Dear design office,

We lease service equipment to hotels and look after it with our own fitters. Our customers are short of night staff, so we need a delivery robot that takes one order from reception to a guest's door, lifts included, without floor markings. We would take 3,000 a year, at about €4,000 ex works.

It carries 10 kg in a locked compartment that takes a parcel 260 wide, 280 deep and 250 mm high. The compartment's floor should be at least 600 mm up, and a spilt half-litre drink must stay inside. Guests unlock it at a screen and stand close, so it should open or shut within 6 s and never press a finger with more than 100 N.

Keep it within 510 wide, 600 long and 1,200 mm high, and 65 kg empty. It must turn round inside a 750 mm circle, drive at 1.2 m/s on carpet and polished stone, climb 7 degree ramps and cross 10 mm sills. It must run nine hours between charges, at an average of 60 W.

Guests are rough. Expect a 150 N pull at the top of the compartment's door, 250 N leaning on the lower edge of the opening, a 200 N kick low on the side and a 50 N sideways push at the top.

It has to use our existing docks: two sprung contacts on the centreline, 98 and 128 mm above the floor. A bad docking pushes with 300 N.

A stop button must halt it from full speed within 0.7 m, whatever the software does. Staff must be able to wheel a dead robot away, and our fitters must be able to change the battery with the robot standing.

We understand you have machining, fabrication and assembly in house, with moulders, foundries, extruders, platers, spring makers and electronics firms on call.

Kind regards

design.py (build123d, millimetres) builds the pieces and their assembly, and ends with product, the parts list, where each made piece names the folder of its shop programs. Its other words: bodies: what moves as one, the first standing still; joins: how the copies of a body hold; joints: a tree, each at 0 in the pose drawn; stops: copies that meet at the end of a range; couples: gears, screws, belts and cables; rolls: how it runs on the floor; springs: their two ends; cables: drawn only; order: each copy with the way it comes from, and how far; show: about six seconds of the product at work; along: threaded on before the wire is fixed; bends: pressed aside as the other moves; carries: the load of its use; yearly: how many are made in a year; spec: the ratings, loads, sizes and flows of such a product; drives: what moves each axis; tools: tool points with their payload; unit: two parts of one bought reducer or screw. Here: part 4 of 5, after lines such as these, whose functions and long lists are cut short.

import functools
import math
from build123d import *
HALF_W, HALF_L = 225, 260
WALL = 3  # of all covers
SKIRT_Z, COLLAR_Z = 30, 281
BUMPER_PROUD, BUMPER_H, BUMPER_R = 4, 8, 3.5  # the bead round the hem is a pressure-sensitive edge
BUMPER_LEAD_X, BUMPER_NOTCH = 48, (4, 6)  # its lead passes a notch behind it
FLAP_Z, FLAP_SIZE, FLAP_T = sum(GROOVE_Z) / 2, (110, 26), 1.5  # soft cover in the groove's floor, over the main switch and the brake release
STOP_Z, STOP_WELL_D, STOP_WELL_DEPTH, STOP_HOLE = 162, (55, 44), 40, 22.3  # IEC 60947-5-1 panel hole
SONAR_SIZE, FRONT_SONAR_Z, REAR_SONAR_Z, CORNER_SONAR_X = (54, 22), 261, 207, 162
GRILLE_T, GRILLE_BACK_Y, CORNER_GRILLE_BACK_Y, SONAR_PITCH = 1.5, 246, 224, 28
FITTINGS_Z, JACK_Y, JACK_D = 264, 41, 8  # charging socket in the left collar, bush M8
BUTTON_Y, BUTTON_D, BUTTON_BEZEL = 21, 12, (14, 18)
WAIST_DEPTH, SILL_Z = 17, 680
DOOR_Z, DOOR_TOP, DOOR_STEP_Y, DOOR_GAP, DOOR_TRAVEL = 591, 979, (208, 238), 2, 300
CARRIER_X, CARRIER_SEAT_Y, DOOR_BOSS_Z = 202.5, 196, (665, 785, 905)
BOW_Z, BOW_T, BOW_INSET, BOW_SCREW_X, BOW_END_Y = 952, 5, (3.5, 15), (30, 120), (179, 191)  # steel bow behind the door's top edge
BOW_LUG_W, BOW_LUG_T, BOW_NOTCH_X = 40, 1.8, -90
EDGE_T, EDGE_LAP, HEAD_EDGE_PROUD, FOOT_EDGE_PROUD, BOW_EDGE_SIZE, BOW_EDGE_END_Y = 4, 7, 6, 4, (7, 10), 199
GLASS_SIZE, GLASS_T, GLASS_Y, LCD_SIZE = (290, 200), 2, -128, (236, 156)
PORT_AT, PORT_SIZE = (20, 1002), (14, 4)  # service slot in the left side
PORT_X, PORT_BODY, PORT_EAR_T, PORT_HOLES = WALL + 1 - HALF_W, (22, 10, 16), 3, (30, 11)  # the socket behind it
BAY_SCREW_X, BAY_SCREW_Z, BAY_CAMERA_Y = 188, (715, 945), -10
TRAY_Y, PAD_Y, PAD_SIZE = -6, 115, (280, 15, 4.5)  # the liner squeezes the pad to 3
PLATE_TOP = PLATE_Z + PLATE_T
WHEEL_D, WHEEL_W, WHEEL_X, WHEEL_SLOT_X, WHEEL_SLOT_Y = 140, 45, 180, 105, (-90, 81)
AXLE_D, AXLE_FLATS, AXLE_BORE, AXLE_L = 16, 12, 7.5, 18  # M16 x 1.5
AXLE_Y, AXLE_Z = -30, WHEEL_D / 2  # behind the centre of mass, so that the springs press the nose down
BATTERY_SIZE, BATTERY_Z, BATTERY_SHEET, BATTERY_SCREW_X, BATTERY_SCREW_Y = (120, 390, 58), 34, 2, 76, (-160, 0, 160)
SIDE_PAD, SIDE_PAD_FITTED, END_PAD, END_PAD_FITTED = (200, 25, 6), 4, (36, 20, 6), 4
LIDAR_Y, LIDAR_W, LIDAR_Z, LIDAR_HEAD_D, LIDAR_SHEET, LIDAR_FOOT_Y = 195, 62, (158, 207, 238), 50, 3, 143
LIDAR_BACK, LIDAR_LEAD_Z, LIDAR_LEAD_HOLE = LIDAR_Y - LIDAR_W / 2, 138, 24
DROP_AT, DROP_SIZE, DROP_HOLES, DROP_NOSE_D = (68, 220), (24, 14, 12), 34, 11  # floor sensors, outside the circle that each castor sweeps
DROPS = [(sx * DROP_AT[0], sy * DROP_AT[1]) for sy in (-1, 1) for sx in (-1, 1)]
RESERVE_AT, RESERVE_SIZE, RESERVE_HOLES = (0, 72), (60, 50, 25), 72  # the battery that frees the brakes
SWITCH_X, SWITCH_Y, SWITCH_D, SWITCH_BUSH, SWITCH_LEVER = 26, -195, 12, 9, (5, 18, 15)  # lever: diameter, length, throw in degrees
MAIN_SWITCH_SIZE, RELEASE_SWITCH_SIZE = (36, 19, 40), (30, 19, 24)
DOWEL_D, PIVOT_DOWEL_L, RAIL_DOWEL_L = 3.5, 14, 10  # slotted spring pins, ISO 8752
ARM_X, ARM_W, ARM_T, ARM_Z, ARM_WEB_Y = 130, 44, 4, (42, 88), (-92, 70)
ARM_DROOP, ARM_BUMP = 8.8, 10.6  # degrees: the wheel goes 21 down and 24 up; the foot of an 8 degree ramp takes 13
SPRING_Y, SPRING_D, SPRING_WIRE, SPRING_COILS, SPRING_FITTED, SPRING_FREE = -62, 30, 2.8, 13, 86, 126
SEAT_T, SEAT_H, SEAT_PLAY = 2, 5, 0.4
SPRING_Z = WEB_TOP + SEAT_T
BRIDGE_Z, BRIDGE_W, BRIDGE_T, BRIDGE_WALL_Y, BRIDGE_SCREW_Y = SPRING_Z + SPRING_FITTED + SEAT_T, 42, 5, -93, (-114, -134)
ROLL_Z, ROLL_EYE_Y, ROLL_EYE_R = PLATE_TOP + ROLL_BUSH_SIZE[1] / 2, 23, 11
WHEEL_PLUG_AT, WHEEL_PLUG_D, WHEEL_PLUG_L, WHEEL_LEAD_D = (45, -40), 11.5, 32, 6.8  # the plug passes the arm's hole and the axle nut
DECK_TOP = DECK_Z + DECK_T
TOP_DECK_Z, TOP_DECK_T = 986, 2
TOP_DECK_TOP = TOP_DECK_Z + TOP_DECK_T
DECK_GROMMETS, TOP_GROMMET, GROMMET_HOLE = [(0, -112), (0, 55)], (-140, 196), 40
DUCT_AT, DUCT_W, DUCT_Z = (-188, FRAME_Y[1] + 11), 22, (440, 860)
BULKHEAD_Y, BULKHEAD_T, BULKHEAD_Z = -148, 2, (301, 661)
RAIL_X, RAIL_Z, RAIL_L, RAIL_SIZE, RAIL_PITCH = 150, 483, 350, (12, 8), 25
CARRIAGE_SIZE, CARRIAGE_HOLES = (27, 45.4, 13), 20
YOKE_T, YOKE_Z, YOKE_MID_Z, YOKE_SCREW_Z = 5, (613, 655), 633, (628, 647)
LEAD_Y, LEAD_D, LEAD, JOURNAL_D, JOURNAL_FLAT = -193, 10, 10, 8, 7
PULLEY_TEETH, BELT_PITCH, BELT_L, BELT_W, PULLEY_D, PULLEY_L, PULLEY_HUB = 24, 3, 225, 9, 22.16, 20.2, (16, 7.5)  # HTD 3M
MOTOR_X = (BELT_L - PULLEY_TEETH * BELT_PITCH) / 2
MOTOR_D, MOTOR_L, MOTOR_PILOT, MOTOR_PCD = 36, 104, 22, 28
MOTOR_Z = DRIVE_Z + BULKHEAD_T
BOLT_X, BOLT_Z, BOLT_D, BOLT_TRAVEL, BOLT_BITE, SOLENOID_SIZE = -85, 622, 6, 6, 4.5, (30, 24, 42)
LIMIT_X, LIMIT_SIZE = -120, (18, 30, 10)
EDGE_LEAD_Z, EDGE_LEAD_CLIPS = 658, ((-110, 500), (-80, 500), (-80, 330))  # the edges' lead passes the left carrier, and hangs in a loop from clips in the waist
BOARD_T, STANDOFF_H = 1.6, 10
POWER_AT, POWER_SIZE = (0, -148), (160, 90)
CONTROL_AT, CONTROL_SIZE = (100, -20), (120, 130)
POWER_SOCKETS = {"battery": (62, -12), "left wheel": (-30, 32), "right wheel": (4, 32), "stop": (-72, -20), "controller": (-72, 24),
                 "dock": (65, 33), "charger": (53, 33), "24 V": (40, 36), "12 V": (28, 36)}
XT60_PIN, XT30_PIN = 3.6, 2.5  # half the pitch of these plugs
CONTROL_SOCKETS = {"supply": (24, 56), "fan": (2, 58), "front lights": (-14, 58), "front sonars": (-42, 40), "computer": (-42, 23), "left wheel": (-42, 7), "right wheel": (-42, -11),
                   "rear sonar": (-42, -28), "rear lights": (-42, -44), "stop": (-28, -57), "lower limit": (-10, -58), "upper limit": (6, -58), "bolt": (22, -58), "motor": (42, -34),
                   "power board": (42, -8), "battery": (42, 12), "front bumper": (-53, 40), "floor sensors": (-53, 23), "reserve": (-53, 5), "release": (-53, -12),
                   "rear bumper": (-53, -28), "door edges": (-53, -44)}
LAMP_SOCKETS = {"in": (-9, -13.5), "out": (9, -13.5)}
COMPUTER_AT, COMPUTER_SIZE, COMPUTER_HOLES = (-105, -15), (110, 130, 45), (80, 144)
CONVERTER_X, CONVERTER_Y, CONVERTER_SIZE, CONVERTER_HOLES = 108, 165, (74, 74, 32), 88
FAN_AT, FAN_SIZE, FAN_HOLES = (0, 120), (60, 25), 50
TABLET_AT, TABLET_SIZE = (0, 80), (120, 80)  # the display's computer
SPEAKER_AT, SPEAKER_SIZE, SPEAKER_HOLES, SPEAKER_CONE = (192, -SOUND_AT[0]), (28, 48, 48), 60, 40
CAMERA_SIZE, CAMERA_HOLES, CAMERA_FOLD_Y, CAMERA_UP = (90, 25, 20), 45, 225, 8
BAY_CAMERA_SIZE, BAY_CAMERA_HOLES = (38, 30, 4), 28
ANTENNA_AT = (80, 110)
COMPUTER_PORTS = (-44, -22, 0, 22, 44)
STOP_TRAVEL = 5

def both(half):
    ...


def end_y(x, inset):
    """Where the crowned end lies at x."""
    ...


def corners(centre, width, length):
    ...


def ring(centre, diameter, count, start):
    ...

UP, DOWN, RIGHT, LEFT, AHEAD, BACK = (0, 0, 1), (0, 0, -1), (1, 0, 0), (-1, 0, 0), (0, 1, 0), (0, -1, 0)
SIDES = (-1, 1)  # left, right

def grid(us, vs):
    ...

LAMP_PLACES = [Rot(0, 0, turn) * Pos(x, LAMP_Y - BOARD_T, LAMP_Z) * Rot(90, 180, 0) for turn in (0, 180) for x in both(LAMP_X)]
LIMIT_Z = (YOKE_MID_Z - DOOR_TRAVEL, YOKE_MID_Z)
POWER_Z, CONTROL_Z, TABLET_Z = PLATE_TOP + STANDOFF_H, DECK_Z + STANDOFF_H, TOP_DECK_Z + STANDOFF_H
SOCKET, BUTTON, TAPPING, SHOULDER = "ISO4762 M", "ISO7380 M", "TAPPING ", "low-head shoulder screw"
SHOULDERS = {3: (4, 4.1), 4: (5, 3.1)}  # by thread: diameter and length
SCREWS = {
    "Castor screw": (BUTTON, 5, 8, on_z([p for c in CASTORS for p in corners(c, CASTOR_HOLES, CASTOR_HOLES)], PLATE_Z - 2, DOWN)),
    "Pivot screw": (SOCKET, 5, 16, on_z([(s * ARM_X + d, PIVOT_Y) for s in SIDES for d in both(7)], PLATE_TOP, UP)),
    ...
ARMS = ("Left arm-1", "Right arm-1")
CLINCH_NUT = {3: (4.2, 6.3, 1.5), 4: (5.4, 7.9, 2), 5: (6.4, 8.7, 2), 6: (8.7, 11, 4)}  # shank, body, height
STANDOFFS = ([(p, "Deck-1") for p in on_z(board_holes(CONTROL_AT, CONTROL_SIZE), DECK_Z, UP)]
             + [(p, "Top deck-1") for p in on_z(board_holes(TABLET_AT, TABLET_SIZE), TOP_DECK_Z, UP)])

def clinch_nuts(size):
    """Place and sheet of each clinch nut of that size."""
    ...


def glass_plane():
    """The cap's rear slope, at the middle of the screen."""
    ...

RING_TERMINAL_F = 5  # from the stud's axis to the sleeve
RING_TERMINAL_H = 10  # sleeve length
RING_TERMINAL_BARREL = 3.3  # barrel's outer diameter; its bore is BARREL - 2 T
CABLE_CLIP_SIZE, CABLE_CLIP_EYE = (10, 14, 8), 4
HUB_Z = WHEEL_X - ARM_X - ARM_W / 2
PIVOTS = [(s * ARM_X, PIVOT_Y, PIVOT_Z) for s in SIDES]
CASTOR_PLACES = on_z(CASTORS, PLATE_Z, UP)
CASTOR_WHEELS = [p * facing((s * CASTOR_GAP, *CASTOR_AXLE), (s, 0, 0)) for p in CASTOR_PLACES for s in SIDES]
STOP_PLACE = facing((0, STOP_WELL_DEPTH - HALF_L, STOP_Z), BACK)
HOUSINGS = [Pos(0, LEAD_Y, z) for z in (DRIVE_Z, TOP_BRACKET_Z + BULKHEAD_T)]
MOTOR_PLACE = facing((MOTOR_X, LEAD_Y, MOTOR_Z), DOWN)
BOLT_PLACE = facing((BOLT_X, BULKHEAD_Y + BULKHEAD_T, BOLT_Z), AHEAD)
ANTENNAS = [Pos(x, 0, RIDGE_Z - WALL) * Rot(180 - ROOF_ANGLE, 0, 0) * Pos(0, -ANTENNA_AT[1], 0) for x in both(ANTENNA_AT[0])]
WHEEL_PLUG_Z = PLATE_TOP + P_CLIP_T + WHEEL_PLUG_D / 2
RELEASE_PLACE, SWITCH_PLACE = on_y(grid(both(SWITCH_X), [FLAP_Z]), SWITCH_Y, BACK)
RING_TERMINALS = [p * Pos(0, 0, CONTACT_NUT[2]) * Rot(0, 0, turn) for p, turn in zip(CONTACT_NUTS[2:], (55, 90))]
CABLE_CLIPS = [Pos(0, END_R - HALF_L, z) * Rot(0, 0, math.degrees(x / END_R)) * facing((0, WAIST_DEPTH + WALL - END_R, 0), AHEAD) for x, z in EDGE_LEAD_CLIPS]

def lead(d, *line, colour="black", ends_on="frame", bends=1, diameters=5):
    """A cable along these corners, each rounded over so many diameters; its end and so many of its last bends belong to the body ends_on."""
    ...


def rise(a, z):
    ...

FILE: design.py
def hop(a, z, b):
    """From a straight to the height z, across, and straight to b."""
    return [a, (*a[:2], z), (*b[:2], z), b]


def bight(line, y, x):
    """A service loop: on from the end of line to y, and across to x, from where the lead runs back. It lets a skirt stand 300 off, still plugged in."""
    return [*line, (line[-1][0], y, line[-1][2]), (x, y, line[-1][2])]


def power(name, pin=0):
    return (POWER_AT[0] + POWER_SOCKETS[name][0] + pin, POWER_AT[1] + POWER_SOCKETS[name][1], POWER_Z + BOARD_T)


def control(name):
    return (CONTROL_AT[0] + CONTROL_SOCKETS[name][0], CONTROL_AT[1] + CONTROL_SOCKETS[name][1], CONTROL_Z + BOARD_T)


def port(k, out):
    """From a socket of the navigation computer, straight out."""
    x, y, z = COMPUTER_AT[0] + COMPUTER_SIZE[0] / 2, COMPUTER_AT[1] + COMPUTER_PORTS[k], DECK_TOP + 20
    return [(x - 8, y, z), (x + out, y, z)]


def way(grommet, k, z):
    """One of eight places in a grommet of the deck, at the height z."""
    return (*ring(DECK_GROMMETS[grommet], 24, 8, 22.5)[k], z)


def pack(x, z):
    """From a plug in the battery's rear end, through the plate's notch to the height z."""
    low = BATTERY_Z + BATTERY_SIZE[2] / 2
    return [(x, -BATTERY_SIZE[1] / 2, low), *rise((x, -238, low), z)]


def to_wheel(s):
    """From its plug in a free arch, which gives the arm its travel, and into the axle."""
    x, y, top = s * WHEEL_PLUG_AT[0], WHEEL_PLUG_AT[1] + WHEEL_PLUG_L, 165
    return [(x, y, WHEEL_PLUG_Z), *hop((x, y + 38, WHEEL_PLUG_Z), top, (s * (WHEEL_SLOT_X + 6), AXLE_Y, AXLE_Z)), (s * (ARM_X + ARM_W / 2 + HUB_Z - 6), AXLE_Y, AXLE_Z)]


def to_socket(s, z, beside, above):
    """From the height z down into the back of a wheel's socket."""
    x, y = s * WHEEL_PLUG_AT[0] + beside, WHEEL_PLUG_AT[1] - WHEEL_PLUG_L
    return [*rise((x, y - 18 + above, z), WHEEL_PLUG_Z + above), (x, y, WHEEL_PLUG_Z + above)]


def to_switch(place, x, z):
    """From the height z up to a terminal under one of the switches behind the flap."""
    return rise((place.position.X + x, SWITCH_Y + 16, z), FLAP_Z - MAIN_SWITCH_SIZE[1] / 2)


def to_floor_sensor(k, x):
    """Down into the lid of a floor sensor."""
    return rise((DROPS[k][0] + x, DROPS[k][1], FLOOR_LEAD_Z), PLATE_TOP + DROP_SIZE[2])


def to_bumper(s, z):
    """From the height z down between plate and skirt, and through the notch in the hem."""
    x, y, low = s * BUMPER_LEAD_X, s * (HALF_L - 12), SKIRT_Z + BUMPER_H / 2
    return [(x, y, z), (x, y, low), (x, s * end_y(BUMPER_LEAD_X, 0), low)]


def in_door(x, inset, z):
    return (x, -end_y(x, inset), z)


def lamp(k, name, z):
    """From the height z up into a socket of a light board."""
    p = (LAMP_PLACES[k] * Pos(*LAMP_SOCKETS[name], BOARD_T + 2.8)).position
    return [(p.X, p.Y, z), tuple(p)]


def riser(k):
    """Up the duct and through the top deck."""
    low, high = ring(DUCT_AT, 9, 3, 90)[k], ring(TOP_GROMMET, 14, 3, 90)[k]
    return [(*low, DUCT_Z[0] - 30), (*low, DUCT_Z[1] + 30), (*high, TOP_DECK_Z - 40), (*high, TOP_DECK_Z + 24 + 5 * k)]


FLOOR_LEAD_Z, SPEAKER_BACK = PLATE_TOP + 22, SPEAKER_AT[0] - SPEAKER_SIZE[0] / 2
SPEAKER_LINK = [(x, SPEAKER_AT[1] + 14, PLATE_TOP + SPEAKER_SIZE[2]) for x in both(SPEAKER_BACK + 4)]
CONVERTER_FACES, CONVERTER_Z = [CONVERTER_Y + d for d in both(CONVERTER_SIZE[1] / 2)], DECK_TOP + 14
TABLET_FACES, PLUG_Z = [TABLET_AT[1] + d for d in both(TABLET_SIZE[1] / 2)], TABLET_Z + 6
LIMIT_Y, SONAR_Y, CORNER_SONAR_Y = BULKHEAD_Y - 5, GRILLE_BACK_Y - 8, CORNER_GRILLE_BACK_Y - 8
STOP_Y = STOP_WELL_DEPTH - HALF_L + 47
RING_ENDS = [tuple((p * Pos(RING_TERMINAL_F + RING_TERMINAL_H, 0, RING_TERMINAL_BARREL / 2)).position) for p in RING_TERMINALS]
CLIP_EYES = [tuple((p * Pos(0, 0, CABLE_CLIP_EYE)).position)[:2] for p in CABLE_CLIPS]

CABLES = [
    # Battery and main switch, 6 mm2; the battery's CAN lead
    lead(4.5, *pack(39, 192), *to_switch(SWITCH_PLACE, 13, 192), colour="red"),
    lead(4.5, *rise(power("battery", -XT60_PIN), 186), *to_switch(SWITCH_PLACE, -10, 186), colour="red"),
    lead(4.5, *pack(32, 176), *rise(power("battery", XT60_PIN), 176)[::-1]),
    lead(3, *hop(control("battery"), 366, way(0, 5, 182)), (-39, -160, 182), *pack(-39, 182)[::-1], colour="grey"),
    # Charging contacts: the upper one is plus
    *[lead(2.5, *rise(power("dock", pole * XT30_PIN), z), (22, -60, z), (22, 90, z), (42, 130, z), (42, 205, z), *rise(end, z)[::-1], colour=colour)
      for pole, z, end, colour in zip((-1, 1), (135, 154), RING_ENDS, ("black", "red"))],
    # On/off button to the battery's protection board, charging socket to its fuse and diode; both pass outside the post and follow the skirt
    lead(4, *rise((10 - HALF_W, -BUTTON_Y, FITTINGS_Z - BUTTON_D / 2), 205), (-185, -140, 205), (-80, -200, 205), (-50, -210, 146), *pack(-32, 146)[::-1]),
    lead(4, *rise((10 - HALF_W, -JACK_Y, FITTINGS_Z - JACK_D / 2), 218), (-180, -145, 218), (0, -145, 218), *rise(power("charger"), 218)[::-1]),
    # Wheels: one sheathed lead through each hollow axle, with its moulded plug. From the socket, a core of 2 mm2 for each pole, and five cores for CAN and the brake.
    *[lead(WHEEL_LEAD_D, *to_wheel(s), ends_on=name + " arm", diameters=3.3) for s, name in ((-1, "left"), (1, "right"))],
    *[lead(2.4, *rise(power(name + " wheel", pole * XT60_PIN), 149), *to_socket(s, 149, 2 * pole, -2), colour=colour)
      for s, name in ((-1, "left"), (1, "right")) for pole, colour in ((1, "orange"), (-1, "black"))],
    *[lead(3.6, *hop(control(name + " wheel"), z, way(0, k, 176)), *to_socket(s, 176, 0, 2), colour="grey") for s, name, k, z in ((-1, "left", 2, 342), (1, "right", 1, 336))],
    # Brake release: the reserve battery's charging, plus and minus cores, and both poles of the switch
    *[lead(1.4, *[Vector(p) + (0, 1.5 * k, 0) for p in hop(control("reserve"), 326 + 1.5 * k, way(1, 4, PLATE_TOP + RESERVE_SIZE[2]))], colour=colour)
      for k, colour in enumerate(("orange", "red", "black"), -1)],
    lead(3, *hop(control("release"), 354, (*DECK_GROMMETS[0], 205)), *to_switch(RELEASE_PLACE, 0, 205), colour="yellow"),
    # Bumper edges, and the floor sensors in a chain
    lead(2.5, *bight(hop(control("front bumper"), 322, way(1, 1, 144)), -70, 64), (64, 200, 144), *to_bumper(1, 144), colour="yellow"),
    lead(2.5, *bight(hop(control("rear bumper"), 324, (5, DECK_GROMMETS[0][1], 186)), 25, -48), *to_bumper(-1, 186), colour="yellow"),
    lead(3, *hop(control("floor sensors"), 328, way(1, 2, 174)), (55, 120, 174), (55, 180, FLOOR_LEAD_Z), *to_floor_sensor(3, 4), colour="grey"),
    lead(3, *to_floor_sensor(3, -4)[::-1], *to_floor_sensor(2, 4), colour="grey"),
    lead(3, *to_floor_sensor(2, -10)[::-1], (-152, DROP_AT[1], FLOOR_LEAD_Z), *hop((-165, 130, FLOOR_LEAD_Z), 180, (-145, -160, FLOOR_LEAD_Z)), *to_floor_sensor(0, -10), colour="grey"),
    lead(3, *to_floor_sensor(0, 4)[::-1], *[(x, -190, FLOOR_LEAD_Z) for x in both(50)], *to_floor_sensor(1, -4), colour="grey"),
    # Relay coils and voltage sensing, six cores
    lead(4.5, *hop(control("power board"), 374, way(0, 4, 168)), *rise(power("controller"), 168)[::-1], colour="grey"),
    # Stop button, both contacts
    lead(3, *rise(power("stop"), STOP_Z - 5), *bight([(-84, -140, STOP_Z - 5)], -30, -58), (-58, STOP_Y - 15, STOP_Z - 5), (-19, STOP_Y - 15, STOP_Z - 5), colour="yellow"),
    lead(3, *bight(hop(control("stop"), 320, way(0, 7, STOP_Z + 5)), 25, 34), (34, -70, STOP_Z + 5), (7, -150, STOP_Z + 5), (7, STOP_Y, STOP_Z + 5), colour="yellow"),
    # Converters, in and out
    *[lead(4, *hop(power(name), 184, way(1, k, 324)), (s * 88, 92, CONVERTER_Z), (s * 88, CONVERTER_FACES[0], CONVERTER_Z), colour="red") for s, name, k in ((1, "24 V", 7), (-1, "12 V", 5))],
    lead(4, (124, CONVERTER_FACES[0], CONVERTER_Z), (124, 104, CONVERTER_Z), (124, 76, 335), (*control("supply")[:2], 335), control("supply"), colour="red"),
    lead(4, (-120, CONVERTER_FACES[0], CONVERTER_Z), (-120, COMPUTER_AT[1] + COMPUTER_SIZE[1] / 2, CONVERTER_Z), colour="red"),
    lead(4, (-CONVERTER_X, CONVERTER_FACES[1], CONVERTER_Z), (-CONVERTER_X, 224, CONVERTER_Z), (-150, 215, 350), *riser(0), (-10, 160, PLUG_Z), (-10, TABLET_FACES[1], PLUG_Z), colour="red"),
    # Navigation computer: controller, lidar, depth camera, display computer, speakers
    lead(3, *port(1, 30), (20, -10, 346), (*control("computer")[:2], 346), control("computer"), colour="grey"),
    lead(4, *port(2, 45), (-26, 28, DECK_TOP + 26), way(1, 3, DECK_TOP + 26), way(1, 3, 166), (0, 118, 166), (0, 142, LIDAR_LEAD_Z), (0, LIDAR_Y, LIDAR_LEAD_Z), (0, LIDAR_Y, LIDAR_Z[0]), colour="blue"),
    lead(4, *port(3, 22), (-28, 7, 368), (-150, 186, 368), *riser(1), (-90, 238, 995), (-CAMERA_SIZE[0] / 2, 238, 994)),
    lead(4, *port(4, 22), (-28, 29, 380), (-140, 190, 380), *riser(2), (-32, 155, PLUG_Z), (-32, TABLET_FACES[1], PLUG_Z), colour="blue"),
    lead(4, *port(0, 12), (-38, -143, 314), way(0, 6, 314), way(0, 6, 190), (-60, SPEAKER_AT[1], 190), (-110, SPEAKER_AT[1], 190), (-150, SPEAKER_AT[1], 140), (-SPEAKER_BACK, SPEAKER_AT[1], 140), colour="grey"),
    lead(3, *hop(SPEAKER_LINK[0], 196, SPEAKER_LINK[1]), colour="grey"),
    # Sonars
    lead(3, *bight(hop(control("front sonars"), 332, way(1, 6, FRONT_SONAR_Z)), -80, 34), (34, 120, FRONT_SONAR_Z), (0, 170, FRONT_SONAR_Z), (0, SONAR_Y, FRONT_SONAR_Z), colour="grey"),
    *[lead(3, (s * 16, SONAR_Y, FRONT_SONAR_Z), (s * 16, 195, FRONT_SONAR_Z), (s * CORNER_SONAR_X, 195, FRONT_SONAR_Z), (s * CORNER_SONAR_X, CORNER_SONAR_Y, FRONT_SONAR_Z), colour="grey") for s in SIDES],
    lead(3, *bight(hop(control("rear sonar"), 330, way(0, 0, REAR_SONAR_Z)), 25, 34), (34, -160, REAR_SONAR_Z), (0, -200, REAR_SONAR_Z), (0, -SONAR_Y, REAR_SONAR_Z), colour="grey"),
    # Lights, two in a chain at each end, on two-core leads
    lead(4, *hop(control("front lights"), 340, way(1, 0, 192)), *bight([(40, 50, 192)], -70, 70), (70, 125, 192), (120, 185, 186), (129, 192, 131), *lamp(1, "out", 131), colour="grey"),
    lead(4, *lamp(1, "in", 131)[::-1], (90, 212, 131), (-90, 212, 131), *lamp(0, "in", 131), colour="grey"),
    lead(4, *bight(hop(control("rear lights"), 348, way(0, 3, 202)), 25, -60), (-60, -120, 202), (-120, -185, 198), (-129, -192, 131), *lamp(3, "out", 131), colour="grey"),
    lead(4, *lamp(3, "in", 131)[::-1], *hop((-147, -170, 131), 213, (129, -170, 131)), *lamp(2, "in", 131), colour="grey"),
    # Door: the motor's lead passes under the bulkhead, clear of the yoke
    lead(4.5, *hop((MOTOR_X, LEAD_Y, MOTOR_Z + MOTOR_L), 432, (120, LEAD_Y, 297)), (120, -125, 297), (138, -98, 338), (*control("motor")[:2], 338), control("motor")),
    lead(3, (LIMIT_X, LIMIT_Y, LIMIT_Z[0] + 15), (LIMIT_X, LIMIT_Y, 375), (-70, LIMIT_Y, 415), (-70, -120, 415), (*control("lower limit")[:2], 360), control("lower limit")),
    lead(3, (LIMIT_X, LIMIT_Y, LIMIT_Z[1] - 15), (LIMIT_X, LIMIT_Y, 591), (-70, LIMIT_Y, 551), (-70, -125, 551), (112, -135, 551), (112, -135, 352), (*control("upper limit")[:2], 352), control("upper limit")),
    lead(3, (BOLT_X + SOLENOID_SIZE[0] / 2, -120, BOLT_Z), (122, -130, BOLT_Z), (122, -135, 358), (*control("bolt")[:2], 358), control("bolt")),
    lead(2.5, (FAN_SIZE[0] / 2, 110, 308), (52, 110, 308), (60, 85, 330), (*control("fan")[:2], 330), control("fan")),
    # The door's three edges in series. Their lead passes under the bulkhead, climbs the waist, and rolls in a hanging loop as the door moves.
    lead(2.5, *hop(control("door edges"), 334, (-70, -112, 296)), *hop((*CLIP_EYES[1], 296), 528, (*CLIP_EYES[0], 455)), *rise((-178, -186, 455), EDGE_LEAD_Z + 1),
         (-178, -156, EDGE_LEAD_Z + 1), (-CARRIER_X, -154, EDGE_LEAD_Z), (-CARRIER_X, -207, EDGE_LEAD_Z), (-181, -234, 620), in_door(-130, 5, 612), in_door(-130, 5, DOOR_Z + EDGE_LAP),
         colour="yellow", ends_on="door", bends=6),
    lead(2, in_door(130, 5, DOOR_Z + EDGE_LAP), in_door(130, 5, 612), (181, -234, 620), (181, -234, BOW_Z - 30), (176, -229, BOW_Z - BOW_EDGE_SIZE[1]), colour="grey", ends_on="door", bends=3),
    lead(2, in_door(BOW_NOTCH_X, 8, BOW_Z - 5), in_door(BOW_NOTCH_X, 4.5, BOW_Z - 2), in_door(BOW_NOTCH_X, 4.5, DOOR_TOP - EDGE_LAP), colour="grey", ends_on="door"),
    # Display computer: screen, bay camera, antennas, service socket. The cap's leads lie in loops on the top deck, and are plugged with the cap 200 up.
    lead(4, (36, TABLET_FACES[0], PLUG_Z), (36, 15, PLUG_Z), (100, 15, PLUG_Z), (100, -150, PLUG_Z), (-15, -150, PLUG_Z), (-15, -70, PLUG_Z), (glass_plane().location * Pos(-15, 57, -GLASS_T - 8)).position),
    lead(2.5, (8, TABLET_FACES[0], PLUG_Z), (8, BAY_CAMERA_Y + 8, PLUG_Z + 2), (8, BAY_CAMERA_Y + 8, TOP_DECK_TOP + BAY_CAMERA_SIZE[2])),
    *[lead(1.5, (s * TABLET_SIZE[0] / 2, 90, PLUG_Z), (s * 185, 90, PLUG_Z), (s * 185, ANTENNA_AT[1], PLUG_Z), (s * ANTENNA_AT[0], ANTENNA_AT[1], PLUG_Z), (p * Pos(0, 0, 1)).position) for s, p in zip(SIDES, ANTENNAS)],
    lead(3.5, (-TABLET_SIZE[0] / 2, 65, PLUG_Z), (-100, 65, PLUG_Z), (-100, -90, PLUG_Z), (-170, -90, PLUG_Z), (-170, *PORT_AT), (PORT_X + PORT_BODY[2], *PORT_AT)),
]


# ---------------------------------------------------------------- product

def made(material, finish, *names, **more):
    return {name: {"folder": name.lower().replace(" ", "_"), "material": material, "finish": finish, **more} for name in names}


def unit(what, material, finish, grams, threads=None, **more):
    return {"bought": what, "material": material, "finish": finish, "grams": grams, **({"threads": threads} if threads else {}), **more}


def thread(d, pitch, z0, z1, points=((0, 0),), male=False):
    return [{"male": male, "d": d, "pitch": pitch, "from": [x, y, z0], "to": [x, y, z1]} for x, y in points]


def bought_screw(kind, d, length, finish):
    if kind != SHOULDER:
        return {"bought": f"{kind}{d}x{length}", "finish": finish}
    (shoulder, grip), (pitch, grams) = SHOULDERS[d], {3: (0.5, 1.2), 4: (0.7, 2)}[d]
    return unit(f"{kind} {shoulder} x {grip:.0f}, M{d}", "alloy steel 12.9", finish, grams, thread(d, pitch, -grip, -length, male=True))


def copies(name, *numbers):
    return [f"{name}-{k}" for k in numbers]


def put(names, way=None, travel=40, **more):
    return {"put": [names] if isinstance(names, str) else names, **({"from": way, "travel": travel} if way else {}), **more}


def group(name, *steps):
    return {"group": name, "steps": list(steps)}


def driven_in(placed, travel):
    """Steps for copies that each come along their own z, one step for each direction."""
    ways = {}
    for name, place in placed:
        ways.setdefault(tuple(round(v, 4) + 0.0 for v in Plane(place).z_dir), []).append(name)
    return [put(names, way, travel) for way, names in ways.items()]

def fasten(name, *numbers):
    _, _, length, places = SCREWS[name + " screw"]
    return driven_in([(f"{name} screw-{k}", p) for k, p in enumerate(places, 1) if k in numbers or not numbers], length + 2)


PRESSED = ([(f"Clinch nut M{d}-{k}", p, sheet) for d in CLINCH_NUT for k, (p, sheet) in enumerate(clinch_nuts(d), 1)]
           + [(f"Standoff-{k}", p * Rot(180, 0, 0), sheet) for k, (p, sheet) in enumerate(STANDOFFS, 1)])


def with_nuts(sheet):
    return [put(sheet), *driven_in([(name, p) for name, p, host in PRESSED if host == sheet], 12)]


def nuts_of(sheet):
    return [name for name, _, host in PRESSED if host == sheet]


def suspension_steps(k, side):
    out, back, name = (SIDES[k - 1], 0, 0), (-SIDES[k - 1], 0, 0), side.lower()
    a, b = 2 * k - 1, 2 * k
    return [group(name + " fork", *with_nuts(f"Pivot bracket-{k}")),
            group(name + " wheel unit", *with_nuts(f"{side} arm-1"), put(f"Pivot bush-{a}", LEFT, 8), put(f"Pivot bush-{b}", RIGHT, 8), put(f"Eye bush-{k}", AHEAD, 8),
                  put(f"@{name} fork", AHEAD), put(f"Pivot pin-{k}", out, 70), put(f"E-clip-{a}", BACK, 16), put(f"E-clip-{b}", BACK, 16),
                  put([f"{part}-{k}" for part in ("Wheel stator", "Wheel rotor", "Tyre", "Brake magnet", "Brake disc")] + copies("Hub bearing", a, b), out),
                  put(f"Axle nut-{k}", back, 80),  # plug and lead go through arm, nut and a hollow pass-through socket, which gives 40 N m
                  put([f"Bump buffer-{k}", f"Spring seat-{k}"], UP), *fasten("Seat", k)),
            put(f"@{name} wheel unit", out, 150), put(copies("Pivot dowel", a, b), UP, 12), *fasten("Pivot", a, b), put(f"Wheel spring-{k}", UP, 90),
            group(name + " bridge", *with_nuts(f"Spring bridge-{k}"), put(f"Spring seat-{k + 2}", DOWN), *fasten("Seat", k + 2)), put(f"@{name} bridge", UP, 60), *fasten("Bridge", a, b)]


def light_steps(k, inward):
    return [put([f"Right lens-{k}", f"Left lens-{k}"], tuple(-Vector(inward)), 90), put(copies("Light board", 2 * k - 1, 2 * k), inward), *fasten("Light board", *range(4 * k - 3, 4 * k + 1))]


def hinge(name, on, at, axis, **more):
    return {"name": name, "type": "hinge", "on": on, "moves": name, "at": list(at), "axis": axis, **more}


def slide(name, at, axis, travel, **more):
    return {"name": name, "type": "slide", "on": "frame", "moves": name, "at": list(at), "axis": axis, "range": [0, travel], **more}


WHITE = "#f1eeea plastic"
HUB_WHEEL = "hub servo motor wheel 140 mm, 48 V 186 W, 8.5 N m, 210 rpm, with encoder, CANopen driver and spring-applied brake (4 N m, 24 V 6 W), IP65"
CASTOR = "twin-wheel castor 70, plate 60 x 60, 70 kg"
RAIL = "profile rail and carriage miniature 12, long, 350 long, 3.72 kN"
LEAD_SCREW = "lead screw Tr10 x 10 (P2) with flanged nut and machined ends"
GEAR_MOTOR = "planetary gear motor 36 mm, 24 V, 25 W, 600 rpm, 0.3 N m, encoder"
SOLENOID = "solenoid bolt 24 V 8 W, stroke 6, spring extended"
STOP = "emergency stop switch for a 22 mm hole, mushroom 30, latching, 2 NC, 60 V 3 A"
SCREEN = "touch display 10.1 inch with bonded cover glass, 12 V 4 W"
ISOLATOR = "toggle circuit breaker as battery isolator, 65 V DC 40 A, bush M12 x 1"
WHEEL_PLUG = "keyed in-line motor connector, moulded on, 11.5 across, 2 poles of 20 A and 5 of 2 A"
RING_TERMINAL = "crimp ring terminal M3, red, 0.5-1.5 mm2"
SAFETY_EDGE = "self-adhesive pressure-sensitive safety edge {}, with lead, for an 8.2 kohm loop"
DOOR_EDGES = ["Door head edge-1", "Door foot edge-1", "Bow edge-1"]
FOUR = range(1, 5)
DOOR_BODY = ["Door-1", "Door bow-1", "Yoke-1", "Lead nut-1", *DOOR_EDGES, *copies("Door carrier", 1, 2), *copies("Carriage", 1, 2), *copies("Door insert", *range(1, 7)),
             *[f"{name}-{k + 1}" for name in ("Door screw", "Bow screw", "Bow end screw", "Yoke screw", "Carriage screw", "Lead nut screw") for k in range(len(SCREWS[name][3]))]]

product = {
    "name": "Hotel delivery robot",
    "yearly": 3000,
    "pieces": {
        **made("ABS", WHITE, "Front skirt", "Rear skirt", "Side panel", "Front panel", "Waist panel", "Door", "Cap"),
        **made("ABS", "light grey plastic", "Bay liner"),
        **made("ABS", "#b9b6c2 plastic", "Middle grille", "Corner grille"),
        **made("PC", "#cfe0ff plastic", "Right lens", "Left lens"),
        **made("PP", "grey plastic", "Spill tray"),
        **made("PA6", "black plastic", "Spring seat"),
        **made("TPE", WHITE, "Switch flap"),
        **made("phenolic laminate", "brown plastic", "Contact plate"),
        **made("phosphor bronze", "nickel", "Charging contact"),
        **made("mild steel S235", "black paint", "Bottom plate", "Lidar bracket", "Yoke"),
        **made("mild steel S235", "zinc steel", "Left arm", "Right arm", "Pivot bracket", "Spring bridge", "Bar stay", "Battery stop", "Door bow",
               "Contact bracket", "Switch bracket"),
        **made("steel DC01", "black paint", "Battery tray", "Left frame", "Right frame", "Shelf"),
        **made("steel DC01", "zinc steel", "Bulkhead", "Top bracket", "Motor plate", "Roll clamp"),
        **made("aluminium 5052-H32", "aluminium", "Deck", "Top deck"),
        **made("aluminium 6061-T6", "aluminium", "Seam bar", "Bearing housing", "Door carrier"),
        **made("free-cutting steel 11SMnPb30", "zinc steel", "Post"),
        **made("stainless steel 303", "stainless steel", "Pivot pin"),
        **made("spring steel", "blackened steel", "Wheel spring", "Roll bar"),
        **made("FR4", "green plastic", "Power board", "Controller board"),
        **made("FR4", "white plastic", "Light board"),
        "Wheel stator": unit(HUB_WHEEL, "steel", "steel", 900, thread(AXLE_D, 1.5, -AXLE_L, -1, male=True)),
        "Wheel rotor": unit(HUB_WHEEL, "steel", "black paint", 1700),
        "Tyre": unit(HUB_WHEEL, "polyurethane", "dark grey plastic", 300),
        "Hub bearing": unit(HUB_WHEEL, "bearing steel", "steel", 20),
        "Brake magnet": unit(HUB_WHEEL, "steel", "zinc steel", 450),
        "Brake disc": unit(HUB_WHEEL, "steel", "steel", 45),
        **{name: unit(f"slotted spring pin ISO 8752 {DOWEL_D} x {length}, heavy duty", "spring steel", "blackened steel", length / 20, flexible=True)
           for name, length in (("Pivot dowel", PIVOT_DOWEL_L), ("Rail dowel", RAIL_DOWEL_L))},
        "Axle nut": {"bought": "ISO4035 M16x1.5"},
        "Pivot bush": unit("flanged plain bush 10 x 12 x 5, flange 18, plastic", "acetal", "dark grey plastic", 0.5),
        "E-clip": {"bought": "DIN6799 8"},
        "Bump buffer": unit("rubber buffer 20 x 10, one stud M6 x 10", "rubber", "black rubber", 9, thread(6, 1, -10, 0, male=True)),
        "Droop buffer": unit("rubber buffer 15 x 20, one stud M4 x 6", "rubber", "black rubber", 7, thread(4, 0.7, -6, 0, male=True)),
        "Door buffer": unit("rubber buffer 15 x 10, one stud M4 x 6", "rubber", "black rubber", 5, thread(4, 0.7, -6, 0, male=True)),
        "Roll bush": unit("slit anti-roll bar bush with lips, bore 10, 28 x 28, for a clamp 20 wide, 90 Shore A", "rubber", "black rubber", 17),
        "Eye bush": unit("slit clip bearing with two flanges, 10 x 12, for sheet 4", "acetal", "dark grey plastic", 0.3, flexible=True),
        **{name: unit(WHEEL_PLUG, "pvc", "black plastic", 7) for name in ("Wheel plug", "Wheel socket")},
        "P-clip": unit("nylon P-clip 11.5 mm, 10 wide, M4, black", "pa6", "black plastic", 1, flexible=True),
        "Cable clip": unit("self-adhesive cable clip, 4 mm", "pa6", "black plastic", 1),
        "Castor plate": unit(CASTOR, "zinc steel", "zinc steel", 116),
        "Castor body": unit(CASTOR, "pa6", "grey plastic", 75),
        "Castor wheel": unit(CASTOR, "pa6", "#dcd8d2 plastic", 55),
        "Rail": unit(RAIL, "bearing steel", "ground steel", 228),
        "Carriage": unit(RAIL, "bearing steel", "ground steel", 54, thread(3, 0.5, 13, 9.5, corners((0, 0), CARRIAGE_HOLES, CARRIAGE_HOLES))),
        "Lead screw": unit(LEAD_SCREW, "stainless steel", "steel", 205),
        "Lead nut": unit(LEAD_SCREW, "bronze", "brass", 48),
        "Inner ring": {"bought": "BEARING 608"},
        "Outer ring": {"bought": "BEARING 608"},
        "Spacer sleeve": unit("spacer sleeve 8.2 x 12 x 3", "steel", "zinc steel", 1.4),
        "Door motor": unit(GEAR_MOTOR, "steel", "steel", 380, thread(3, 0.5, 0, -7, ring((0, 0), MOTOR_PCD, 4, 45))),
        "Motor shaft": unit(GEAR_MOTOR, "steel C45", "steel", 11),
        "Pulley": unit("timing pulley HTD 3M, 24 teeth, 9 mm belt, bore 8", "aluminium 6061", "aluminium", 14,
                       [{"male": False, "d": 4, "pitch": 0.7, "from": [JOURNAL_D / 2, 0, PULLEY_HUB[1] / 2], "to": [PULLEY_HUB[0] / 2, 0, PULLEY_HUB[1] / 2]}]),
        "Set screw": {"bought": "ISO4026 M4x5"},
        "Belt": unit("timing belt round-tooth 3 mm, 9 wide, endless, 225 long, 75 teeth", "rubber", "black rubber", 4.4, flexible=True),
        "Solenoid": unit(SOLENOID, "steel", "zinc steel", 135, thread(3, 0.5, 0, 6, grid(both(10), [0]))),
        "Door bolt": unit(SOLENOID, "steel", "steel", 9),
        "Limit sensor": unit("inductive proximity sensor 18 x 30, range 5 mm, 24 V 0.2 W, NPN", "pbt", "black plastic", 12),
        "Brush strip": unit("self-adhesive brush strip 4 x 15", "felt", "grey felt", 8),
        "Liner pad": unit("self-adhesive foam tape 15 x 4.5", "foam", "black foam", 3),
        "Sill seal": unit("self-adhesive closed-cell EPDM foam tape 8 x 3", "foam", "black foam", 1.2),
        "Battery pad": unit("self-adhesive foam tape 25 x 6", "foam", "black foam", 3),
        "Battery": unit("flat lithium-ion battery pack 48 V 12 Ah, 35 A, with protection board, thermistor, 40 A fuse and isolated CAN gauge", "pvc", "black plastic", 4500),
        **{name: unit(f"self-adhesive foam tape {pad[1]} x 6, with a slip film", "foam", "black foam", grams) for name, pad, grams in (("Battery side pad", SIDE_PAD, 6), ("Battery end pad", END_PAD, 1))},
        "Reserve battery": unit("lithium-ion backup battery 24 V 0.5 Ah, with charger, protection board and thermistor", "abs", "black plastic", 130),
        "Main switch": unit(ISOLATOR, "pa6", "black plastic", 45, thread(SWITCH_D, 1, 0.5, SWITCH_BUSH, male=True)),
        "Release switch": unit("toggle switch, two-pole changeover, 30 V DC 6 A, bush M12 x 1", "pa6", "black plastic", 25, thread(SWITCH_D, 1, 0.5, SWITCH_BUSH, male=True)),
        **{name: unit("panel nut M12 x 1", "brass", "nickel", 1.4, thread(SWITCH_D, 1, 0, 2)) for name in ("Main switch nut", "Release switch nut")},
        "Contact stud": {"bought": "STUD M3x16"},
        "Contact nut": {"bought": "ISO4032 M3"},
        "Ring terminal": unit(RING_TERMINAL, "copper, tinned", "tin", 0.42),
        "Terminal sleeve": unit(RING_TERMINAL, "pvc", "#c0281e plastic", 0.08),
        "Bumper edge": unit(SAFETY_EDGE.format("8 x 4"), "rubber EPDM", "white rubber", 22),
        "Door head edge": unit(SAFETY_EDGE.format("13 x 4"), "rubber EPDM", "grey rubber", 20),
        "Door foot edge": unit(SAFETY_EDGE.format("11 x 4"), "rubber EPDM", "white rubber", 18),
        "Bow edge": unit(SAFETY_EDGE.format("10 x 7"), "rubber EPDM", "grey rubber", 24),
        "Floor sensor": unit("infrared time-of-flight distance sensor, 20 to 500 mm, RS485, 5 V 0.1 W", "abs", "black plastic", 6),
        "Power button": unit("low-profile latching push switch, bezel 14 x 18, bush M12 x 1, 60 V 0.5 A", "pa6", "black plastic", 3, thread(BUTTON_D, 1, -8, -0.5, male=True)),
        "Power button nut": unit("panel nut M12 x 1", "brass", "nickel", 1.4, thread(BUTTON_D, 1, 0, 2)),
        "Charging socket": unit("DC socket 5.5 x 2.5, bush M8 x 0.75, 60 V 3 A", "pa6", "black plastic", 2, thread(JACK_D, 0.75, -8, -0.5, male=True)),
        "Charging socket nut": unit("panel nut M8 x 0.75", "brass", "nickel", 0.9, thread(JACK_D, 0.75, 0, 2)),
        "Navigation computer": unit("fanless navigation computer with inertial sensor, CAN and speaker output, 12 V 18 W", "aluminium", "dark grey paint", 750),
        "Converter 24 V": unit("potted DC converter, 48 V to 24 V, 5 A", "aluminium", "aluminium", 290),
        "Converter 12 V": unit("potted DC converter, 48 V to 12 V, 10 A", "aluminium", "aluminium", 290),
        "Fan": unit("fan 60 x 25, 24 V 2 W", "pbt", "black plastic", 60),
        "Lidar": unit("2D lidar sensor, 270 degrees, 25 m, 12 V 3 W", "aluminium", "black plastic", 220,
                      [{"male": False, "d": 3, "pitch": 0.5, "from": [p.position.X, LIDAR_BACK, p.position.Z], "to": [p.position.X, LIDAR_BACK + 6, p.position.Z]} for p in SCREWS["Lidar screw"][3]]),
        "Depth camera": unit("depth camera, USB, 5 V 2 W", "aluminium", "black plastic", 75, thread(3, 0.5, 0, -6, grid(both(CAMERA_HOLES / 2), [4]))),
        "Bay camera": unit("camera module with lamp, USB, 5 V 1 W", "abs", "black plastic", 8),
        "Sonar": unit("twin ultrasonic sensor 40 kHz in rubber boots, RS485, 5 V 0.1 W", "abs", "black plastic", 14),
        "Display computer": unit("single-board computer with Wi-Fi and 4G, 12 V 6 W", "FR4", "green plastic", 90),
        "Speaker": unit("boxed speaker 48 x 48, 4 ohm 3 W", "abs", "black plastic", 45),
        "Antenna": unit("self-adhesive antenna for Wi-Fi and 4G, 80 x 20", "FR4", "black plastic", 3),
        "Service socket": unit("USB-C panel socket, overmoulded, with two ears", "abs", "black plastic", 5),
        "Screen glass": unit(SCREEN, "glass", "#4a4644 plastic", 140),
        "Display": unit(SCREEN, "glass", "#9cc4f0 plastic", 480),
        "Stop body": unit(STOP, "pa6", "light grey plastic", 14, thread(22, 1.5, -13, -0.5, male=True)),
        "Stop head": unit(STOP, "pa6", "#d42a1e plastic", 9),
        "Stop nut": unit(STOP, "pa6", "grey plastic", 4, thread(22, 1.5, -WALL - 6, -WALL)),
        "Stop contacts": unit(STOP, "pa6", "grey plastic", 28),
        "Deck grommet": unit("rubber grommet, hole 40, sheet 3", "rubber", "black rubber", 4),
        "Top grommet": unit("rubber grommet, hole 40, sheet 2", "rubber", "black rubber", 4),
        "Lidar grommet": unit("rubber grommet, hole 24, sheet 3", "rubber", "black rubber", 2),
        "Cable duct": unit("self-adhesive cable trunking 22 x 22", "pvc", "black plastic", 48),
        "Board pillar": unit("hexagon standoff M3 x 10, male and female", "brass", "brass", 2, thread(3, 0.5, -6, 0, male=True) + thread(3, 0.5, STANDOFF_H, 3)),
        "Standoff": {"bought": f"STANDOFF M3x{STANDOFF_H}"},
        "Door insert": {"bought": "INSERT M3x6"},
        "Cap insert": {"bought": "INSERT M4x8"},
        **{f"Clinch nut M{d}": {"bought": f"CLINCH M{d}"} for d in CLINCH_NUT},
        **{name: bought_screw(kind, d, length, "blackened steel" if kind == SHOULDER or name == "Slit screw" else "zinc steel")
           for name, (kind, d, length, _) in SCREWS.items()},
    },
    "bodies": {
        "frame": ["Bottom plate-1"],
        "left arm": ["Left arm-1", "Wheel stator-1", "Brake magnet-1", "Axle nut-1", "Bump buffer-1", "Spring seat-1", "Seat screw-1", "Eye bush-1", *copies("Pivot bush", 1, 2), *nuts_of("Left arm-1")],
        "right arm": ["Right arm-1", "Wheel stator-2", "Brake magnet-2", "Axle nut-2", "Bump buffer-2", "Spring seat-2", "Seat screw-2", "Eye bush-2", *copies("Pivot bush", 3, 4), *nuts_of("Right arm-1")],
        "left wheel": ["Wheel rotor-1", "Tyre-1", "Brake disc-1", *copies("Hub bearing", 1, 2)],
        "right wheel": ["Wheel rotor-2", "Tyre-2", "Brake disc-2", *copies("Hub bearing", 3, 4)],
        **{f"swivel {k}": [f"Castor body-{k}"] for k in FOUR},
        **{f"castor wheel {k}": [f"Castor wheel-{k}"] for k in range(1, 9)},
        "door": DOOR_BODY,
        "lead screw": ["Lead screw-1", "Pulley-1", "Set screw-1", "Spacer sleeve-1", *copies("Inner ring", 1, 2)],
        "door rotor": ["Motor shaft-1", "Pulley-2", "Set screw-2"],
        "bolt": ["Door bolt-1"],
        "stop button": ["Stop head-1"],
    },
    "joins": [
        *[[name, sheet, "press"] for name, _, sheet in PRESSED],  # clinched: the sheet flows into the knurl and groove
        *[[f"Pivot bush-{k}", "Left arm-1" if k < 3 else "Right arm-1", "press"] for k in FOUR],  # sold oversize for an H7 seat, drawn as fitted
        *[[f"Pivot dowel-{k}", "Bottom plate-1", "press"] for k in FOUR], *[[name, "Bulkhead-1", "press"] for name in copies("Rail dowel", 1, 2)],
        *[[f"Contact stud-{k}", f"Charging contact-{2 - k % 2}", "press"] for k in FOUR],
        *[[f"Eye bush-{k}", arm, "snap"] for k, arm in enumerate(ARMS, 1)], ["Switch flap-1", "Rear skirt-1", "snap"],
        *[[f"P-clip-{k}", f"Wheel socket-{k}", "clamp"] for k in (1, 2)],
        # The knurled inserts are melted in
        *[[f"Door insert-{k}", "Door-1", "press"] for k in range(1, 7)],
        *[[f"Cap insert-{k}", "Cap-1", "press"] for k in FOUR],
        *[[f"{name}-{k}", skirt, "glue"] for k, skirt in ((1, "Front skirt-1"), (2, "Rear skirt-1")) for name in ("Right lens", "Left lens", "Middle grille")],
        *[[f"Corner grille-{k}", "Front skirt-1", "glue"] for k in (1, 2)],
        *[[f"Sonar-{k}", grille_copy, "glue"] for k, grille_copy in enumerate(copies("Corner grille", 1, 2) + copies("Middle grille", 1, 2), 1)],
        # These are stuck on with adhesive tape
        *[[name, "Cap-1", "glue"] for name in ("Screen glass-1", "Antenna-1", "Antenna-2")], *[[name, "Bottom plate-1", "glue"] for name in copies("Battery pad", 1, 2)],
        ["Brush strip-1", "Waist panel-1", "glue"], ["Sill seal-1", "Waist panel-1", "glue"], ["Liner pad-1", "Shelf-1", "glue"], ["Cable duct-1", "Left frame-1", "glue"],
        *[[f"Battery side pad-{k}", "Battery tray-1", "glue"] for k in (1, 2)], ["Battery end pad-1", "Battery stop-1", "glue"], ["Battery end pad-2", "Battery-1", "glue"],
        ["Bumper edge-1", "Front skirt-1", "glue"], ["Bumper edge-2", "Rear skirt-1", "glue"], *[[name, "Waist panel-1", "glue"] for name in copies("Cable clip", 1, 2, 3)],
        *[[edge, host, "glue"] for edge, host in zip(DOOR_EDGES, ("Door-1", "Door-1", "Door bow-1"))],
        ["Spill tray-1", "Bay liner-1", "rests"],
    ],
    "joints": [
        *[hinge(f"{side} arm", "frame", at, LEFT, range=[-ARM_DROOP, ARM_BUMP]) for side, at in zip(("left", "right"), PIVOTS)],
        *[hinge(f"{side} wheel", f"{side} arm", (x, AXLE_Y, AXLE_Z), LEFT) for side, x in zip(("left", "right"), both(WHEEL_X))],
        *[hinge(f"swivel {k}", "frame", p.position, UP) for k, p in enumerate(CASTOR_PLACES, 1)],
        *[hinge(f"castor wheel {k}", f"swivel {(k + 1) // 2}", p.position, LEFT) for k, p in enumerate(CASTOR_WHEELS, 1)],
        slide("bolt", BOLT_PLACE.position, AHEAD, BOLT_TRAVEL),
        slide("door", (RAIL_X, BULKHEAD_Y - RAIL_SIZE[1] / 2, YOKE_MID_Z), DOWN, DOOR_TRAVEL, after={"bolt": BOLT_TRAVEL}),
        hinge("lead screw", "frame", HOUSINGS[0].position, UP),
        hinge("door rotor", "frame", MOTOR_PLACE.position, UP),
        slide("stop button", STOP_PLACE.position, AHEAD, STOP_TRAVEL, holds_by=["Stop head-1", "Stop body-1"]),
    ],
    "stops": [
        *[{"joint": f"{side.lower()} arm", "at": -ARM_DROOP, "between": [f"{side} arm-1", f"Droop buffer-{k}"]} for k, side in ((1, "Left"), (2, "Right"))],
        *[{"joint": f"{side} arm", "at": ARM_BUMP, "between": [f"Bump buffer-{k}", "Bottom plate-1"]} for k, side in ((1, "left"), (2, "right"))],
        {"joint": "door", "at": 0, "between": ["Yoke-1", "Door buffer-2"]},
        {"joint": "door", "at": DOOR_TRAVEL, "between": ["Yoke-1", "Door buffer-1"]},
    ],
    "couples": [
        {"follows": "lead screw", "drive": "door", "ratio": 360 / LEAD, "between": ["Lead screw-1", "Lead nut-1"], "unit": True},
        {"follows": "door rotor", "drive": "lead screw", "between": ["Pulley-2", "Pulley-1"], "belt": "Belt-1"},
    ],
    "bends": [["Brush strip-1", "Door-1"]],
    "springs": [{"copy": "Roll bar-1", "from": ["left arm", [-ARM_X, ROLL_EYE_Y, ROLL_Z]], "to": ["right arm", [ARM_X, ROLL_EYE_Y, ROLL_Z]]},
                *[{"copy": f"Wheel spring-{k}", "from": [f"{side} arm", [x, SPRING_Y, SPRING_Z]], "to": ["frame", [x, SPRING_Y, BRIDGE_Z - SEAT_T]]}
                  for k, side, x in ((1, "left", -ARM_X), (2, "right", ARM_X))]],
    "rolls": {"along": AHEAD, "wheels": [["left wheel", "Tyre-1"], ["right wheel", "Tyre-2"], *[[f"castor wheel {k}", f"Castor wheel-{k}"] for k in range(1, 9)]]},
    "drives": [
        # 980 degrees a second is 1.2 m/s. The controller starts at 0.8 m/s2, takes sills forward at 0.3 m/s or more, and ramps and lift gaps at 0.5 m/s at most.
        # It goes 0.3 m/s near people, backs at 0.2 m/s, and after a change of direction starts at 0.3 m/s2 until the castors have swung round.
        # So all castors stay down on 8 degrees. On polished stone (friction 0.4) the tyres pass 143 N forward and 111 N backward.
        # Without power the brakes stop the loaded robot from 1.2 m/s in 0.55 m, and hold it on 8 degrees, which takes 3.2 of their 4 N m.
        # With the brakes released, about 20 N wheel it away.
        *[{"joint": f"{side} wheel", "by": [f"Wheel stator-{k}", f"Wheel rotor-{k}"], "rated": 8.5, "peak": 25.5, "speed": 980, "brake": True} for k, side in ((1, "left"), (2, "right"))],
        # The last 55 mm are run at 30 mm/s, and a rise of the motor's current turns the door back as well.
        {"joint": "door", "by": ["Door motor-1", "Motor shaft-1"], "rated": 49, "peak": 49, "speed": 90, "brake": False},
        # The bolt is drawn while the motor holds the door up against its buffer, and so carries no load
        {"joint": "bolt", "by": ["Solenoid-1", "Door bolt-1"], "rated": 5, "peak": 8, "speed": 60, "brake": False},
    ],
    "tools": [{"on": "Spill tray-1", "at": [0, TRAY_Y, SILL_Z + 3], "payload_kg": 10}],
    "carries": [{"on": ["Spill tray-1"], "newtons": 100}],
    # Rails
    #   48 V, 35 A: battery with its own 40 A fuse, main switch, power board; the button in the collar switches the pack's protection board on and off
    #   charge, 3 A: the two contacts through F3 and D1, the socket in the collar through F4 and D2; both are dead without a charger
    #   48 V drive, 2 x 16 A peak: a 20 A fuse and a DC relay for each wheel (F1, K1; F2, K2), closed after K3 has precharged the drivers
    #   24 V, 5 A: converter, controller board. The stop button's first contact feeds the coils of K1 to K3, its second the brakes and the door:
    #     pressed, it cuts the wheels in 20 ms and lets the brakes close in 0.1 s, whatever the processors do
    #   24 V reserve, 0.5 A for an hour: a battery of its own, charged from the 24 V rail. The release switch behind the flap puts it on the brakes through
    #     F2, D7 and Q7 of the controller and opens the coils of K1 to K3, so a stopped, dead or isolated robot can be pushed, and can't drive
    #   12 V, 10 A: converter; navigation computer (18 W) with the lidar, display computer (6 W) with the screen
    #   5 V and 3.3 V: made on the controller board, for sonars, floor sensors, logic and the door's encoder; USB feeds the cameras
    # Loads
    #   wheel motors and encoders: drivers in the hubs; orange and black cores from J2, J3 and a grey CAN lead from the controller meet in each wheel's socket
    #   wheel brakes, 2 x 0.25 A: low-side switch Q4 of the controller, two cores of each grey lead
    #   relays: Q5 (K1, K2) and Q6 (K3), on the six-core lead to the power board; its V_WHEELS shows a welded contact, its V_CHARGE the dock or charger
    #   battery: charge, current and temperature on its CAN lead to the controller
    #   door motor and encoder: DRV8870, an INA240 in the motor's lead (I_DOOR) and a timer input of the controller, one six-core lead; no brake, the bolt holds it
    #   bolt, fan, lights: low-side switches Q1, Q2, Q3 of the controller; limit sensors: its inputs OPEN and SHUT
    #   bumper edges and the door's edges: yellow leads to the inputs BUMP_F, BUMP_R and EDGES, which also find a broken lead
    #   sonars and floor sensors: the controller's RS485, grey leads; stop button: yellow leads, read at the input RUNS
    #   lidar (Ethernet, blue), depth camera (USB) and speakers: navigation computer
    #   screen, bay camera, antennas, service socket: display computer, linked by Ethernet up the duct
    "cables": CABLES,
    "order": [
        put("Bottom plate-1"),
        *[put([f"Castor plate-{k}", f"Castor body-{k}", *copies("Castor wheel", 2 * k - 1, 2 * k)], DOWN) for k in FOUR],
        *[put(f"Castor screw-{k + 1}", path=[[0, 0, -10], [12 * SIDES[k // 2 % 2], 0, 0], [0, 75, 0]]) for k in range(16)],
        put(copies("Droop buffer", 1, 2), UP), *suspension_steps(1, "Left"), *suspension_steps(2, "Right"),
        group("roll bar", put("Roll bar-1"), put(copies("Roll bush", 1, 2), AHEAD)), put("@roll bar", AHEAD, 150), put(copies("Roll clamp", 1, 2), UP), *fasten("Roll clamp"),
        group("battery tray", put("Battery tray-1"), put(copies("Battery side pad", 1, 2), UP, 60)),
        put(copies("Battery pad", 1, 2), DOWN), put("@battery tray", DOWN, 20), *fasten("Tray"),
        group("front stop", put("Battery stop-1"), put("Battery end pad-1", BACK)), put("@front stop", UP, 45), *fasten("Battery stop", 1, 2),
        *[group(name, put(f"Charging contact-{k}"), put(copies("Contact stud", k, k + 2), AHEAD)) for k, name in ((1, "lower contact"), (2, "upper contact"))],
        group("contacts", put("Contact bracket-1"), put("Contact plate-1", AHEAD), *fasten("Contact"), put("@lower contact", AHEAD), put("@upper contact", AHEAD),
              put(copies("Contact nut", *FOUR), BACK), put(copies("Ring terminal", 1, 2) + copies("Terminal sleeve", 1, 2), BACK), put(copies("Contact nut", 5, 6), BACK)),
        put("@contacts", AHEAD), *fasten("Contact bracket"),
        *[group(name, put([f"Wheel socket-{k}", f"Wheel plug-{k}"]), put(f"P-clip-{k}", BACK)) for k, name in ((1, "left plug"), (2, "right plug"))],
        put("@left plug", UP), put("@right plug", UP), *fasten("P-clip"),
        put(["Reserve battery-1", *copies("Floor sensor", *FOUR), *copies("Speaker", 1, 2)], UP), *fasten("Reserve"), *fasten("Floor sensor"), *fasten("Speaker"),
        put(copies("Board pillar", *FOUR), UP), put("Power board-1", UP), *fasten("Power board"),
        group("lidar", put("Lidar bracket-1"), put("Lidar grommet-1", AHEAD), put("Lidar-1", AHEAD), *fasten("Lidar")), put("@lidar", UP), *fasten("Lidar foot"),
        put(copies("Post", *FOUR), UP), *fasten("Post foot"),
        group("switches", put("Switch bracket-1"), put(["Main switch-1", "Release switch-1"], path=[[0, 12, 0], [-4, 20, 0]]), put(["Main switch nut-1", "Release switch nut-1"], path=[[0, -10, 0], [4, -20, 0]])),
        group("deck", *with_nuts("Deck-1"), put(copies("Deck grommet", 1, 2), UP), put("Seam bar-1", LEFT), put("Seam bar-2", RIGHT), *fasten("Bar"),
              put("@switches", DOWN), *fasten("Switch bracket")),
        put("@deck", UP, 240), *fasten("Post head"), put("Bar stay-1", LEFT, 70), put("Bar stay-2", RIGHT, 70), *fasten("Stay head"),
        *[put(copies("Stay foot screw", k, k + 1), path=[[0, 0, 14], [70 * s, 0, 0]]) for k, s in zip((1, 3), SIDES)],
        put(["Controller board-1", "Navigation computer-1", "Converter 24 V-1", "Converter 12 V-1", "Fan-1"], UP),
        *fasten("Controller"), *fasten("Computer"), *fasten("Converter"), *fasten("Fan"),
        group("lead screw", put(["Lead screw-1", "Lead nut-1"]), put("Yoke-1", DOWN, 400), *fasten("Lead nut"),
              put("Bearing housing-1", DOWN), put(["Inner ring-1", "Outer ring-1"], DOWN)),
        group("top bearing", *with_nuts("Top bracket-1"), put(["Inner ring-2", "Outer ring-2"], UP), put("Bearing housing-2", UP), *fasten("Upper housing"), put("Door buffer-2", DOWN)),
        group("door motor", *with_nuts("Motor plate-1"), put(["Door motor-1", "Motor shaft-1"], UP), *fasten("Motor")),
